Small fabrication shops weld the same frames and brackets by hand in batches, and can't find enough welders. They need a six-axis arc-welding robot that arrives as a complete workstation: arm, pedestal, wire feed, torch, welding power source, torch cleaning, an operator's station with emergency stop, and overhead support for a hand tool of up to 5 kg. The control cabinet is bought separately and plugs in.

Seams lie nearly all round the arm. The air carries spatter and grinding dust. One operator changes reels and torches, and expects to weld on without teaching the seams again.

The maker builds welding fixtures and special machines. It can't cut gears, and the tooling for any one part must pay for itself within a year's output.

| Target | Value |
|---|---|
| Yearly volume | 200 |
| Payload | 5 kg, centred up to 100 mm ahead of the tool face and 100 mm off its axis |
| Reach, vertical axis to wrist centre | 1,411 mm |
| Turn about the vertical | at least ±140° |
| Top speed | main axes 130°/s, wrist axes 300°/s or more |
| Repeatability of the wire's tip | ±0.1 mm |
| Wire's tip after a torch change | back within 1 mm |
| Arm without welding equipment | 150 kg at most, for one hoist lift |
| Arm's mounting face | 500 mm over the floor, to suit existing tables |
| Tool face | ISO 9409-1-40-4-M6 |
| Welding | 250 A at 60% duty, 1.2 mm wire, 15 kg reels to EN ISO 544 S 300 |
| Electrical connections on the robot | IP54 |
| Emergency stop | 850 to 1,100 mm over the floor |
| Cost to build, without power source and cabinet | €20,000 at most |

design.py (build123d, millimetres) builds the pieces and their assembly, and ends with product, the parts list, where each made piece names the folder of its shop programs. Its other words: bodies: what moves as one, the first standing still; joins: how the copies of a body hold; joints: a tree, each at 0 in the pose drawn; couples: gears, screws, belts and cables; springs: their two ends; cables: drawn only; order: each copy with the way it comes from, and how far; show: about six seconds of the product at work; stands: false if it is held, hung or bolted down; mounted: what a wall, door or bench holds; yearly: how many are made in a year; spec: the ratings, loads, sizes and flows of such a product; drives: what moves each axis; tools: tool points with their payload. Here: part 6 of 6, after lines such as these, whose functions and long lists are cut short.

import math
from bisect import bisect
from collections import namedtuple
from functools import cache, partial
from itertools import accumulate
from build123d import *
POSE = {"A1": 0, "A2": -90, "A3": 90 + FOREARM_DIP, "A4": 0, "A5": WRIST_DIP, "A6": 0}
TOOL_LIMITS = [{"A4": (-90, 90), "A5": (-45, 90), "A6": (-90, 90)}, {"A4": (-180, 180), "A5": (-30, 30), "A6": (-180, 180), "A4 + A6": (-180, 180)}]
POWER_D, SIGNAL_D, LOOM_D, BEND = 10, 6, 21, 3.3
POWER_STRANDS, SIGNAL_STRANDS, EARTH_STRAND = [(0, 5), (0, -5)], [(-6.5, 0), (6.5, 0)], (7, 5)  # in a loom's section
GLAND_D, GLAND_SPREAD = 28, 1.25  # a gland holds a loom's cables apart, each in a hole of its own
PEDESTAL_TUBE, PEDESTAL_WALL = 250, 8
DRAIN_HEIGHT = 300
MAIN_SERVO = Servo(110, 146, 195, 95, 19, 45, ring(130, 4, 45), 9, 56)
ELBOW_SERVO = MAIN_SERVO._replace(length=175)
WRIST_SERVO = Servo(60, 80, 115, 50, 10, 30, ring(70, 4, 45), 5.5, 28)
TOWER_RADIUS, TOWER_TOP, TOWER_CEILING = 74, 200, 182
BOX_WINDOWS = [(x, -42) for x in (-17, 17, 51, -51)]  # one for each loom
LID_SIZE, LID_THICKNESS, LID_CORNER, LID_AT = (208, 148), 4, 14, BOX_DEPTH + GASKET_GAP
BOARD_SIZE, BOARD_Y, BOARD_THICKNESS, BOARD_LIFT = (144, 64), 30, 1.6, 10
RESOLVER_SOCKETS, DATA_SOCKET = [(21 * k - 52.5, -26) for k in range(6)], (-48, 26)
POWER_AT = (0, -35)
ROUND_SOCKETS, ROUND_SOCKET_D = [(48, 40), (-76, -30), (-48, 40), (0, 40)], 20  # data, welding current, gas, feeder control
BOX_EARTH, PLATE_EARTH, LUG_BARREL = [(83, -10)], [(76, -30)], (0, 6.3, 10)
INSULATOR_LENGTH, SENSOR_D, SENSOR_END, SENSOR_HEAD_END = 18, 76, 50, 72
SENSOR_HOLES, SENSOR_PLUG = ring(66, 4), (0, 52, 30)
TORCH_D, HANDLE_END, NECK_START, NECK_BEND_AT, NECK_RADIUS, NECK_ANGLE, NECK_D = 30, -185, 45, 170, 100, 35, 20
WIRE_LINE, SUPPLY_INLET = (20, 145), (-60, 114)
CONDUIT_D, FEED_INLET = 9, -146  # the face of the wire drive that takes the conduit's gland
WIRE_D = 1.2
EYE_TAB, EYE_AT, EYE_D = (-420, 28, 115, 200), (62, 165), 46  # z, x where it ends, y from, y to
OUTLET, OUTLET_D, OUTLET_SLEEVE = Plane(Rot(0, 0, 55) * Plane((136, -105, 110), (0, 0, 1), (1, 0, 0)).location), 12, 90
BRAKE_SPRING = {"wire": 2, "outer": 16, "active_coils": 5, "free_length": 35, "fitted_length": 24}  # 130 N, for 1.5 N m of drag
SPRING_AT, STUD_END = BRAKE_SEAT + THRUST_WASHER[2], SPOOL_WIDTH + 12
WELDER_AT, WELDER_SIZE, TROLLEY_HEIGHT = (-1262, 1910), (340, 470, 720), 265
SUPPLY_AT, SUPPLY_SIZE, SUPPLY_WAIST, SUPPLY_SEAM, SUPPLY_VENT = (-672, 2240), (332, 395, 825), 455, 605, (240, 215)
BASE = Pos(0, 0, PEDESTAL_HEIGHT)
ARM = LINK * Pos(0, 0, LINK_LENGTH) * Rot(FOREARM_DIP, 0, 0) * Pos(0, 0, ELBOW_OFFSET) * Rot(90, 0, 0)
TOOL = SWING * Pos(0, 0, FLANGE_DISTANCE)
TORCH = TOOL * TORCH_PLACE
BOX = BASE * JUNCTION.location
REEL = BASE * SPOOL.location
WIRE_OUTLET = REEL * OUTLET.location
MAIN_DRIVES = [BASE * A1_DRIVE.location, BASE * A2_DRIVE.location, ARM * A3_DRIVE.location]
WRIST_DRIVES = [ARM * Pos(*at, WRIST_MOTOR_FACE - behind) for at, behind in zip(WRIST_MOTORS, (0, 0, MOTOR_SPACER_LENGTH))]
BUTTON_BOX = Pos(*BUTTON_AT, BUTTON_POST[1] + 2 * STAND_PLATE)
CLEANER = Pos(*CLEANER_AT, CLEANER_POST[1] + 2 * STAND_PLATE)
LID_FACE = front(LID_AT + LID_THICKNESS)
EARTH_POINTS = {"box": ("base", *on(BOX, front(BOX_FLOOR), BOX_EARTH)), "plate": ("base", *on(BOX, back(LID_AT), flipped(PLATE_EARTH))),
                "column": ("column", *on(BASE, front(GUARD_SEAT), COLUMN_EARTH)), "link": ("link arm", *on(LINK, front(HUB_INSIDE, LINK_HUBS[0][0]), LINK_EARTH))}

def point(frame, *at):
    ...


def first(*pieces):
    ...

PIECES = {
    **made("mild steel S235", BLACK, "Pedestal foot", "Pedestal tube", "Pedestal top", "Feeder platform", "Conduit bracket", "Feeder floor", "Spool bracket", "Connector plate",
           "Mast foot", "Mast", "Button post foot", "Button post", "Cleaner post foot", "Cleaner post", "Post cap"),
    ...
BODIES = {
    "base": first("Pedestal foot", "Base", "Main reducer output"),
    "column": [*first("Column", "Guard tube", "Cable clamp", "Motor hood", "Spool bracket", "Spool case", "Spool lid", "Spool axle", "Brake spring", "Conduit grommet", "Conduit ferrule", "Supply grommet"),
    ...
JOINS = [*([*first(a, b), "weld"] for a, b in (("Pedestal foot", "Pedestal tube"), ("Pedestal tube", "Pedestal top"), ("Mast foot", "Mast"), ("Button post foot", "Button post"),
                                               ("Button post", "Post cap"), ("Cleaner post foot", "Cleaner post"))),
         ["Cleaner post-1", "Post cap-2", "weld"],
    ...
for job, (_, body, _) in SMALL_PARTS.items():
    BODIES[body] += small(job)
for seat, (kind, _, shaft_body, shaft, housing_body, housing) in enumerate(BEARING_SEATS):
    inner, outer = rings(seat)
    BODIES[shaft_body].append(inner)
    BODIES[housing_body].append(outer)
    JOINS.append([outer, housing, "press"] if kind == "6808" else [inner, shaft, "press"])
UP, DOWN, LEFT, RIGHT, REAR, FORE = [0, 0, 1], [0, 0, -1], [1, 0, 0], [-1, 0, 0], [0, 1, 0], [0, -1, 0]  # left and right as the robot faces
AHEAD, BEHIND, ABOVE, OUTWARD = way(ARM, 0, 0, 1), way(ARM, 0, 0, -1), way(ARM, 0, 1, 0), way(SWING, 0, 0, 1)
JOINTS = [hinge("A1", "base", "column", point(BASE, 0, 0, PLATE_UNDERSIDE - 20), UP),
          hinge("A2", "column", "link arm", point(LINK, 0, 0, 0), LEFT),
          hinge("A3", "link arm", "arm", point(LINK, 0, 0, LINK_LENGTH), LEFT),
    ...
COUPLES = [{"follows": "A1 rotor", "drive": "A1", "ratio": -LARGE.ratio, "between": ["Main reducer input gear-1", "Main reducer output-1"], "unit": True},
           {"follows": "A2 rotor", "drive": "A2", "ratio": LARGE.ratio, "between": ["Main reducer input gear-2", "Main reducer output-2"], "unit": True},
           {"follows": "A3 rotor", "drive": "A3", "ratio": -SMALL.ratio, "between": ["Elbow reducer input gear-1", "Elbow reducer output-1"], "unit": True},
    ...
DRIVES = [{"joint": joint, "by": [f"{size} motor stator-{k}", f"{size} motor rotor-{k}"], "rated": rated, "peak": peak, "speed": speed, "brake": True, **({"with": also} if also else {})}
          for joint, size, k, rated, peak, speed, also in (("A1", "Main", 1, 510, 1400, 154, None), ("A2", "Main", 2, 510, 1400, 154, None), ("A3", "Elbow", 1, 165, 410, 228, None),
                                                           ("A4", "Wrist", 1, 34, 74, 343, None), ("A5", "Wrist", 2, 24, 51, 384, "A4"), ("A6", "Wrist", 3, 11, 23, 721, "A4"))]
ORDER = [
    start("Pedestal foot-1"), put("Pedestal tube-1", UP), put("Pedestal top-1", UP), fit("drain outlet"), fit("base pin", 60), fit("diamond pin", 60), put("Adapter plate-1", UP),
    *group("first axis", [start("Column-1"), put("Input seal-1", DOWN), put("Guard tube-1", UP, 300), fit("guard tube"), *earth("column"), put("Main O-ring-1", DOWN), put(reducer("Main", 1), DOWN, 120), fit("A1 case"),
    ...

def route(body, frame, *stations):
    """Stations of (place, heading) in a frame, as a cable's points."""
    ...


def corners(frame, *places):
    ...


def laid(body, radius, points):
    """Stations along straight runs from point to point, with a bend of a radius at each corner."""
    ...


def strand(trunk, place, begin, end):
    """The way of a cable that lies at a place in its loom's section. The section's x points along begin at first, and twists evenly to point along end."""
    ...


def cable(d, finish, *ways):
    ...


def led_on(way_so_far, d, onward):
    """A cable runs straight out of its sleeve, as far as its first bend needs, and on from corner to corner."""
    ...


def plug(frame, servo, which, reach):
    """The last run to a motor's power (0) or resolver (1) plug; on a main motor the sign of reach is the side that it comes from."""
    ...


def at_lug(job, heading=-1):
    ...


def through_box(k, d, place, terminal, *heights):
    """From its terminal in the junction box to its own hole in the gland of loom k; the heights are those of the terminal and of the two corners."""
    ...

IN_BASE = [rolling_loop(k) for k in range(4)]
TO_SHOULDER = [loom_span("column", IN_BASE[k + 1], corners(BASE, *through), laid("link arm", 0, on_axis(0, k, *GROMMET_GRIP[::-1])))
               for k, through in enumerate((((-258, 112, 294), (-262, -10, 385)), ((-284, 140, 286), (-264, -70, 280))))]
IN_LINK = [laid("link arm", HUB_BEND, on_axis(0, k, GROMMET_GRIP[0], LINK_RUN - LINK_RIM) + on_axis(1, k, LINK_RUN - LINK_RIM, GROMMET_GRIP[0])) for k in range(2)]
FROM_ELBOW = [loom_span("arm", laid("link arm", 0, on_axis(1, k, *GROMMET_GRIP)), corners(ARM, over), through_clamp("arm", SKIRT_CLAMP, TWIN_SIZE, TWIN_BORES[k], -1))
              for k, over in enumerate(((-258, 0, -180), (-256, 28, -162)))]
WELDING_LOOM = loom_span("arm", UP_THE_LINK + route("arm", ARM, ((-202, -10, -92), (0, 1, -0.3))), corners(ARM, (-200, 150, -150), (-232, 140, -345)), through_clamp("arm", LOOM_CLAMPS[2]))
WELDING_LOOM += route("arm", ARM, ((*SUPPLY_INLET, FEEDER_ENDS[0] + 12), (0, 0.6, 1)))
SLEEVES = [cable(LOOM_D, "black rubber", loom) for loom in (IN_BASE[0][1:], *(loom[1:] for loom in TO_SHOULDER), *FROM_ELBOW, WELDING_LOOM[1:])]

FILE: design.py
# From the end of its sleeve to each motor: the straight run, then the corners; for the power cables, then for those of the resolvers
MOTOR_TAILS = [[(40, *corners(BASE, (-62, 84, 362)), *plug(MAIN_DRIVES[0], MAIN_SERVO, 0, 44)),
                (85, *corners(BASE, (88, 114, 360), (88, -20, 400)), *plug(MAIN_DRIVES[1], MAIN_SERVO, 0, -45)),
                (50, *corners(ARM, (-70, -75, -350), (-40, -150, -200)), *plug(MAIN_DRIVES[2], ELBOW_SERVO, 0, 50)),
                (36, *plug(WRIST_DRIVES[0], WRIST_SERVO, 0, 84)),
                (36, *plug(WRIST_DRIVES[1], WRIST_SERVO, 0, 84)),
                (52, *plug(WRIST_DRIVES[2], WRIST_SERVO, 0, 45))],
               [(50, *corners(BASE, (-70, 90, 400)), *plug(MAIN_DRIVES[0], MAIN_SERVO, 1, 44)),
                (70, *corners(BASE, (98, 114, 345), (104, -60, 420)), *plug(MAIN_DRIVES[1], MAIN_SERVO, 1, -30)),
                (66, *corners(ARM, (-15, -80, -366), (-30, -160, -210)), *plug(MAIN_DRIVES[2], ELBOW_SERVO, 1, 50)),
                (24, *plug(WRIST_DRIVES[0], WRIST_SERVO, 1, 72)),
                (24, *plug(WRIST_DRIVES[1], WRIST_SERVO, 1, 72)),
                (62, *plug(WRIST_DRIVES[2], WRIST_SERVO, 1, 55))]]


def motor_cable(axis, which):
    """The power (0) or resolver (1) cable of a motor, from the junction box."""
    (k, second), d = divmod(axis, 2), (POWER_D, SIGNAL_D)[which]
    place, (x, y) = (POWER_STRANDS, SIGNAL_STRANDS)[which][second], RESOLVER_SOCKETS[axis]
    pin = (BOX_WINDOWS[k][0] / 2, POWER_AT[1] + GLAND_SPREAD * place[1])
    source = ((x, y + BOARD_Y), 28, 50, 50) if which else (pin, LID_AT - 8, 106, 58)
    stations = through_box(k, d, place, *source) + strand(TO_SHOULDER[k - 1] if k else IN_BASE[0], place, RIGHT, UP if k else LEFT)[1:]
    if k:
        stations += strand(IN_LINK[k - 1], place, UP, DOWN)[1:] + strand(FROM_ELBOW[k - 1], place, DOWN, LEFT if k == 1 else RIGHT)[1:]
    return cable(d, "black rubber", led_on(stations, d, MOTOR_TAILS[which][axis]))


MOTOR_CABLES = [motor_cable(axis, which) for which in (0, 1) for axis in range(6)]
# Socket, diameter, finish, place in the loom, and way in the feeder: two current cables, gas, control
WELDING_LINES = [*((1, POWER_D, "black rubber", place, (20, *corners(ARM, (x, WIRE_LINE[1], -110), (x, WIRE_LINE[1], z), (WIRE_LINE[0] - 11, WIRE_LINE[1], z)))) for place, x, z in zip(POWER_STRANDS, (-68, -80), (35, 49))),
                 (2, SIGNAL_D, "blue plastic", SIGNAL_STRANDS[0], (22, *corners(ARM, (62, 112, -165), (62, 112, -140)))),
                 (3, SIGNAL_D, "black rubber", SIGNAL_STRANDS[1], (14, *corners(ARM, (-30, 142, -165), (-24, 128, -120), (0, 128, -120))))]


def supply_cable(socket, d, finish, place, onward):
    (x, y), heights = ROUND_SOCKETS[socket], (72, 24) if d == POWER_D else (92, 30)
    stations = through_box(3, d, place, (x, y + place[1]), LID_AT - 10, *heights) + strand(WELDING_LOOM, place, RIGHT, ABOVE)[1:]
    return cable(d, finish, led_on(stations, d, onward))


SUPPLY_CABLES = [supply_cable(*line) for line in WELDING_LINES]
# Current, gas and control lie on the floor behind the pedestal, from the power source to the junction box
FLOOR_LINES = [cable(*line, laid("base", 50, corners(Pos(*WELDER_AT) * Pos(WELDER_SIZE[0] / 2, 100 + 20 * k), (0, 0, 300), (60, 0, 300), (70 + 14 * k, -60, 8))
                                 + corners(Pos(), (-230 + 14 * k, 420 + 20 * k, 8), (-190 + 14 * k, 400 + 14 * k, 520)) + corners(BOX * LID_FACE.location, *((*ROUND_SOCKETS[k], z) for z in (70 + 10 * k, 12)))))
               for k, line in enumerate(((14, "black rubber"), (6, "blue plastic"), (6, "black rubber")), 1)]
EARTH_LEADS = [cable(4, "green plastic", route("base", BOX, ((35, -29, LID_AT - 8), (0, 0, -1))), at_lug("box")),
               cable(4, "green plastic", laid("base", BEND * 4, corners(BOX, (35, -41, LID_AT - 8), (35, -41, LID_AT - 30)) + corners(EARTH_POINTS["plate"][1], (*LUG_BARREL[:2], 30), LUG_BARREL))),
               cable(4, "green plastic", at_lug("column", 1), route("column", BASE, ((-112, 62, 300), (0, 1, 0.6))),
                     strand(TO_SHOULDER[0], EARTH_STRAND, RIGHT, UP)[len(IN_BASE[1]) + 4:], at_lug("link"))]

product = {
    "name": "Six-axis arc-welding robot with its workstation",
    "yearly": 200,
    "pieces": PIECES,
    "bodies": BODIES,
    "joins": JOINS,
    "joints": JOINTS,
    "couples": COUPLES,
    "drives": DRIVES,
    "springs": [{"copy": "Brake spring-1", "from": ["reel", point(REEL, 0, 0, SPRING_AT)], "to": ["column", point(REEL, 0, 0, SPRING_AT + BRAKE_SPRING["fitted_length"])]}],
    "tools": [{"on": "Tool flange-1", "at": point(TOOL, 0, 0, 0), "payload_kg": 5,
               "limits": [{axis: [end - POSE.get(axis, 0) for end in ends] for axis, ends in window.items()} for window in TOOL_LIMITS]}],
    # Rails, all from the control cabinet or the power source, which plug into the junction box:
    #   400 V, three phases, from six fused servo amplifiers through the motor connector (16 A a pin): A1 and A2 3.5 A (10 A peak), A3 1.6 A (5 A), A4 to A6 0.7 A (2.1 A),
    #     each by its own 10 mm torsion cable, screened, 4 x 1 mm2 with the earth core, and a brake pair.
    #   Earth: from the motor connector to its plate and to the junction box, by the motors' earth cores to column and arm, and by a lead of its own from the column to the link arm.
    #   24 V, 3 A, from the brake output through the motor connector: one pair in each motor's cable releases its brake.
    #   24 V, 0.3 A, through the data socket and the 6 mm lead to the resolver board, which makes 3.3 V and 9 V, excites and reads each resolver and winding sensor by a 6 mm cable of four screened pairs, and answers over RS-485.
    #   Welding current, set in the power source to the torch's 250 A at 60% duty: by 50 mm2 to the welding socket, by two 10 mm cables of 25 mm2 (15 W/m together) to the wire drive's torch socket,
    #     then by the torch cable to the contact tip; the work's lead returns it. Sleeve, jacket and nozzle insulator leave no other outside face of the torch live.
    #   Shielding gas, 15 l/min: through the gas socket and the 6 mm PTFE hose to the gas valve, on to the torch socket, then by the torch cable to the nozzle.
    #   24 V, 3 A, from the power source through the control socket and the 6 mm cable to the wire drive's terminals, and from there to feed motor and gas valve.
    #   Stop circuit, 24 V, two channels: the button box, and the collision sensor by its 4 mm lead, the torch cable and the control cable. Either opens the cabinet's contactors, which cuts the drives and drops the brakes.
    "cables": [
        *MOTOR_CABLES, *SUPPLY_CABLES, *SLEEVES, *FLOOR_LINES, *EARTH_LEADS,
        cable(6, "grey rubber", route("base", BOX, ((DATA_SOCKET[0], DATA_SOCKET[1] + BOARD_Y, 28), (0, 0, 1)), ((*ROUND_SOCKETS[0], LID_AT - 10), (0, 0, 1)))),
        cable(5, "black rubber", route("arm", ARM, ((0, 142, -122), (-1, 0.6, 0)), ((-28, 200, -124), (0, 1, 0)), ((-30, 235, -84), (0, 0, 1)))),
        cable(5, "black rubber", laid("arm", BEND * 5, corners(ARM, (6, 122, -132), (6, 122, -160), (62, 130, -160), (62, 140, -124)))),
        cable(6, "blue plastic", laid("arm", BEND * 6, corners(ARM, (62, 112, -80), (62, 112, -50), (62, WIRE_LINE[1], 42), (WIRE_LINE[0] + 11, WIRE_LINE[1], 42)))),
        # The torch cable has no swivel, and follows the wrist within TOOL_LIMITS.
        cable(24, "black rubber", route("arm", ARM, ((*WIRE_LINE, 135), (0, 0, 1)), ((20, 228, 330), (-0.1, 0.55, 1)), ((4, 278, 500), (-0.1, -0.3, 1)), ((-4, 194, 580), (0, -1, 0.25))),
              route("flange", TORCH, ((0, 0, HANDLE_END), (0, 0, 1)))),
        cable(4, "black rubber", route("flange", TOOL, ((0, SENSOR_D / 2, SENSOR_PLUG[2]), (0, 1, 0)), (SENSOR_PLUG, (0, 1, 0)), ((0, 73, 6), (0, 0.1, -1))), route("flange", TORCH, ((0, -19, -150), (0, 1, -0.3)))),
        # 2100 of conduit lie between spool and eye, bowed to the rear; low work in front of the pedestal takes 1850 on bends of R150
        cable(CONDUIT_D, "black plastic", route("column", WIRE_OUTLET, ((0, 0, -17), (0, 0, 1)), ((0, 0, OUTLET_SLEEVE), (0, 0, 1))), route("column", BASE, ((125, 680, 750), (-0.4, 0.9, 0.25)), ((-92, 1080, 1085), (-0.25, 0, 1))),
              route("arm", ARM, ((-68, 66, -840), (0.3, 0.25, 1)), ((*EYE_AT, EYE_TAB[0]), (0.1, 0, 1)), ((*WIRE_LINE, -215), (0, 0, 1)), ((*WIRE_LINE, FEED_INLET + 12), (0, 0, 1)))),
        cable(WIRE_D, "copper", route("column", WIRE_OUTLET, ((0, 0, -48), (0, 0, 1)), ((0, 0, -17), (0, 0, 1)))),
        cable(WIRE_D, "copper", route("arm", ARM, ((*WIRE_LINE, FEED_INLET + 12), (0, 0, 1)), ((*WIRE_LINE, 135), (0, 0, 1)))),
        # A hose in the pedestal lets A1's grease be changed with the robot in place
        cable(12, "clear plastic", route("base", BASE, ((0, 0, TOWER_CEILING - 22), DOWN), ((0, 0, -80), DOWN)), route("base", Pos(), ((0, PEDESTAL_TUBE / 2 - 24, DRAIN_HEIGHT), REAR))),
        # The leads of button box and cleaner run down inside their posts, and the cabinets' mains cords and the work's lead down their backs, into ducts in the floor
        *(cable(8, "grey rubber", route("base", unit, ((0, 0, 0), DOWN), ((0, 0, 5 - unit.position.Z), DOWN))) for unit in (BUTTON_BOX, CLEANER)),
        *(cable(d, "black rubber", route("base", Pos(*at), ((x, size[1], height), REAR), ((x, size[1] + 75, height - 75), DOWN), ((x, size[1] + 150, 8), REAR)))
          for d, at, size, x, height in ((14, SUPPLY_AT, SUPPLY_SIZE, 0, 160), (14, WELDER_AT, WELDER_SIZE, 0, 320), (11, WELDER_AT, WELDER_SIZE, -60, 320))),
    ],
    "order": ORDER,
    "show": [{"move": dict(zip([*POSE, "reel"], angles)), "seconds": seconds, "steady": welding} for angles, seconds, welding in (
        ((-40, 22, 5, 18, 5, 14), 1, False), ((-20, 2, 33, 15, -10, 14, 45), 0.6, True), ((0, -7, 47, 7, -20, 8, 90), 0.6, True), ((18, -1, 43, -2, -24, -2, 135), 0.6, True), ((33, 15, 22, -9, -16, -10, 180), 0.6, True),
        ((70, -15, -10, -60, 40, 70), 0.8, False), ((116, -26, 2, 0, 65, 0), 0.8, False), ((116, -30, 21, 0, 50, 0), 0.5, False), ((116, -26, 2, 0, 65, 0), 0.4, False), ((0, 0, 0, 0, 0, 0), 1.2, False))],
    "stands": False,
    # Anchors hold the four feet to the floor. The two cabinets only stand on it, by their own weight
    "mounted": first("Pedestal foot", "Mast foot", "Button post foot", "Cleaner post foot", "Power source trolley", "Transformer case"),
    "spec": {"grams": 127000 + 70000 + 35000 + 150000, "ip": 54},
}
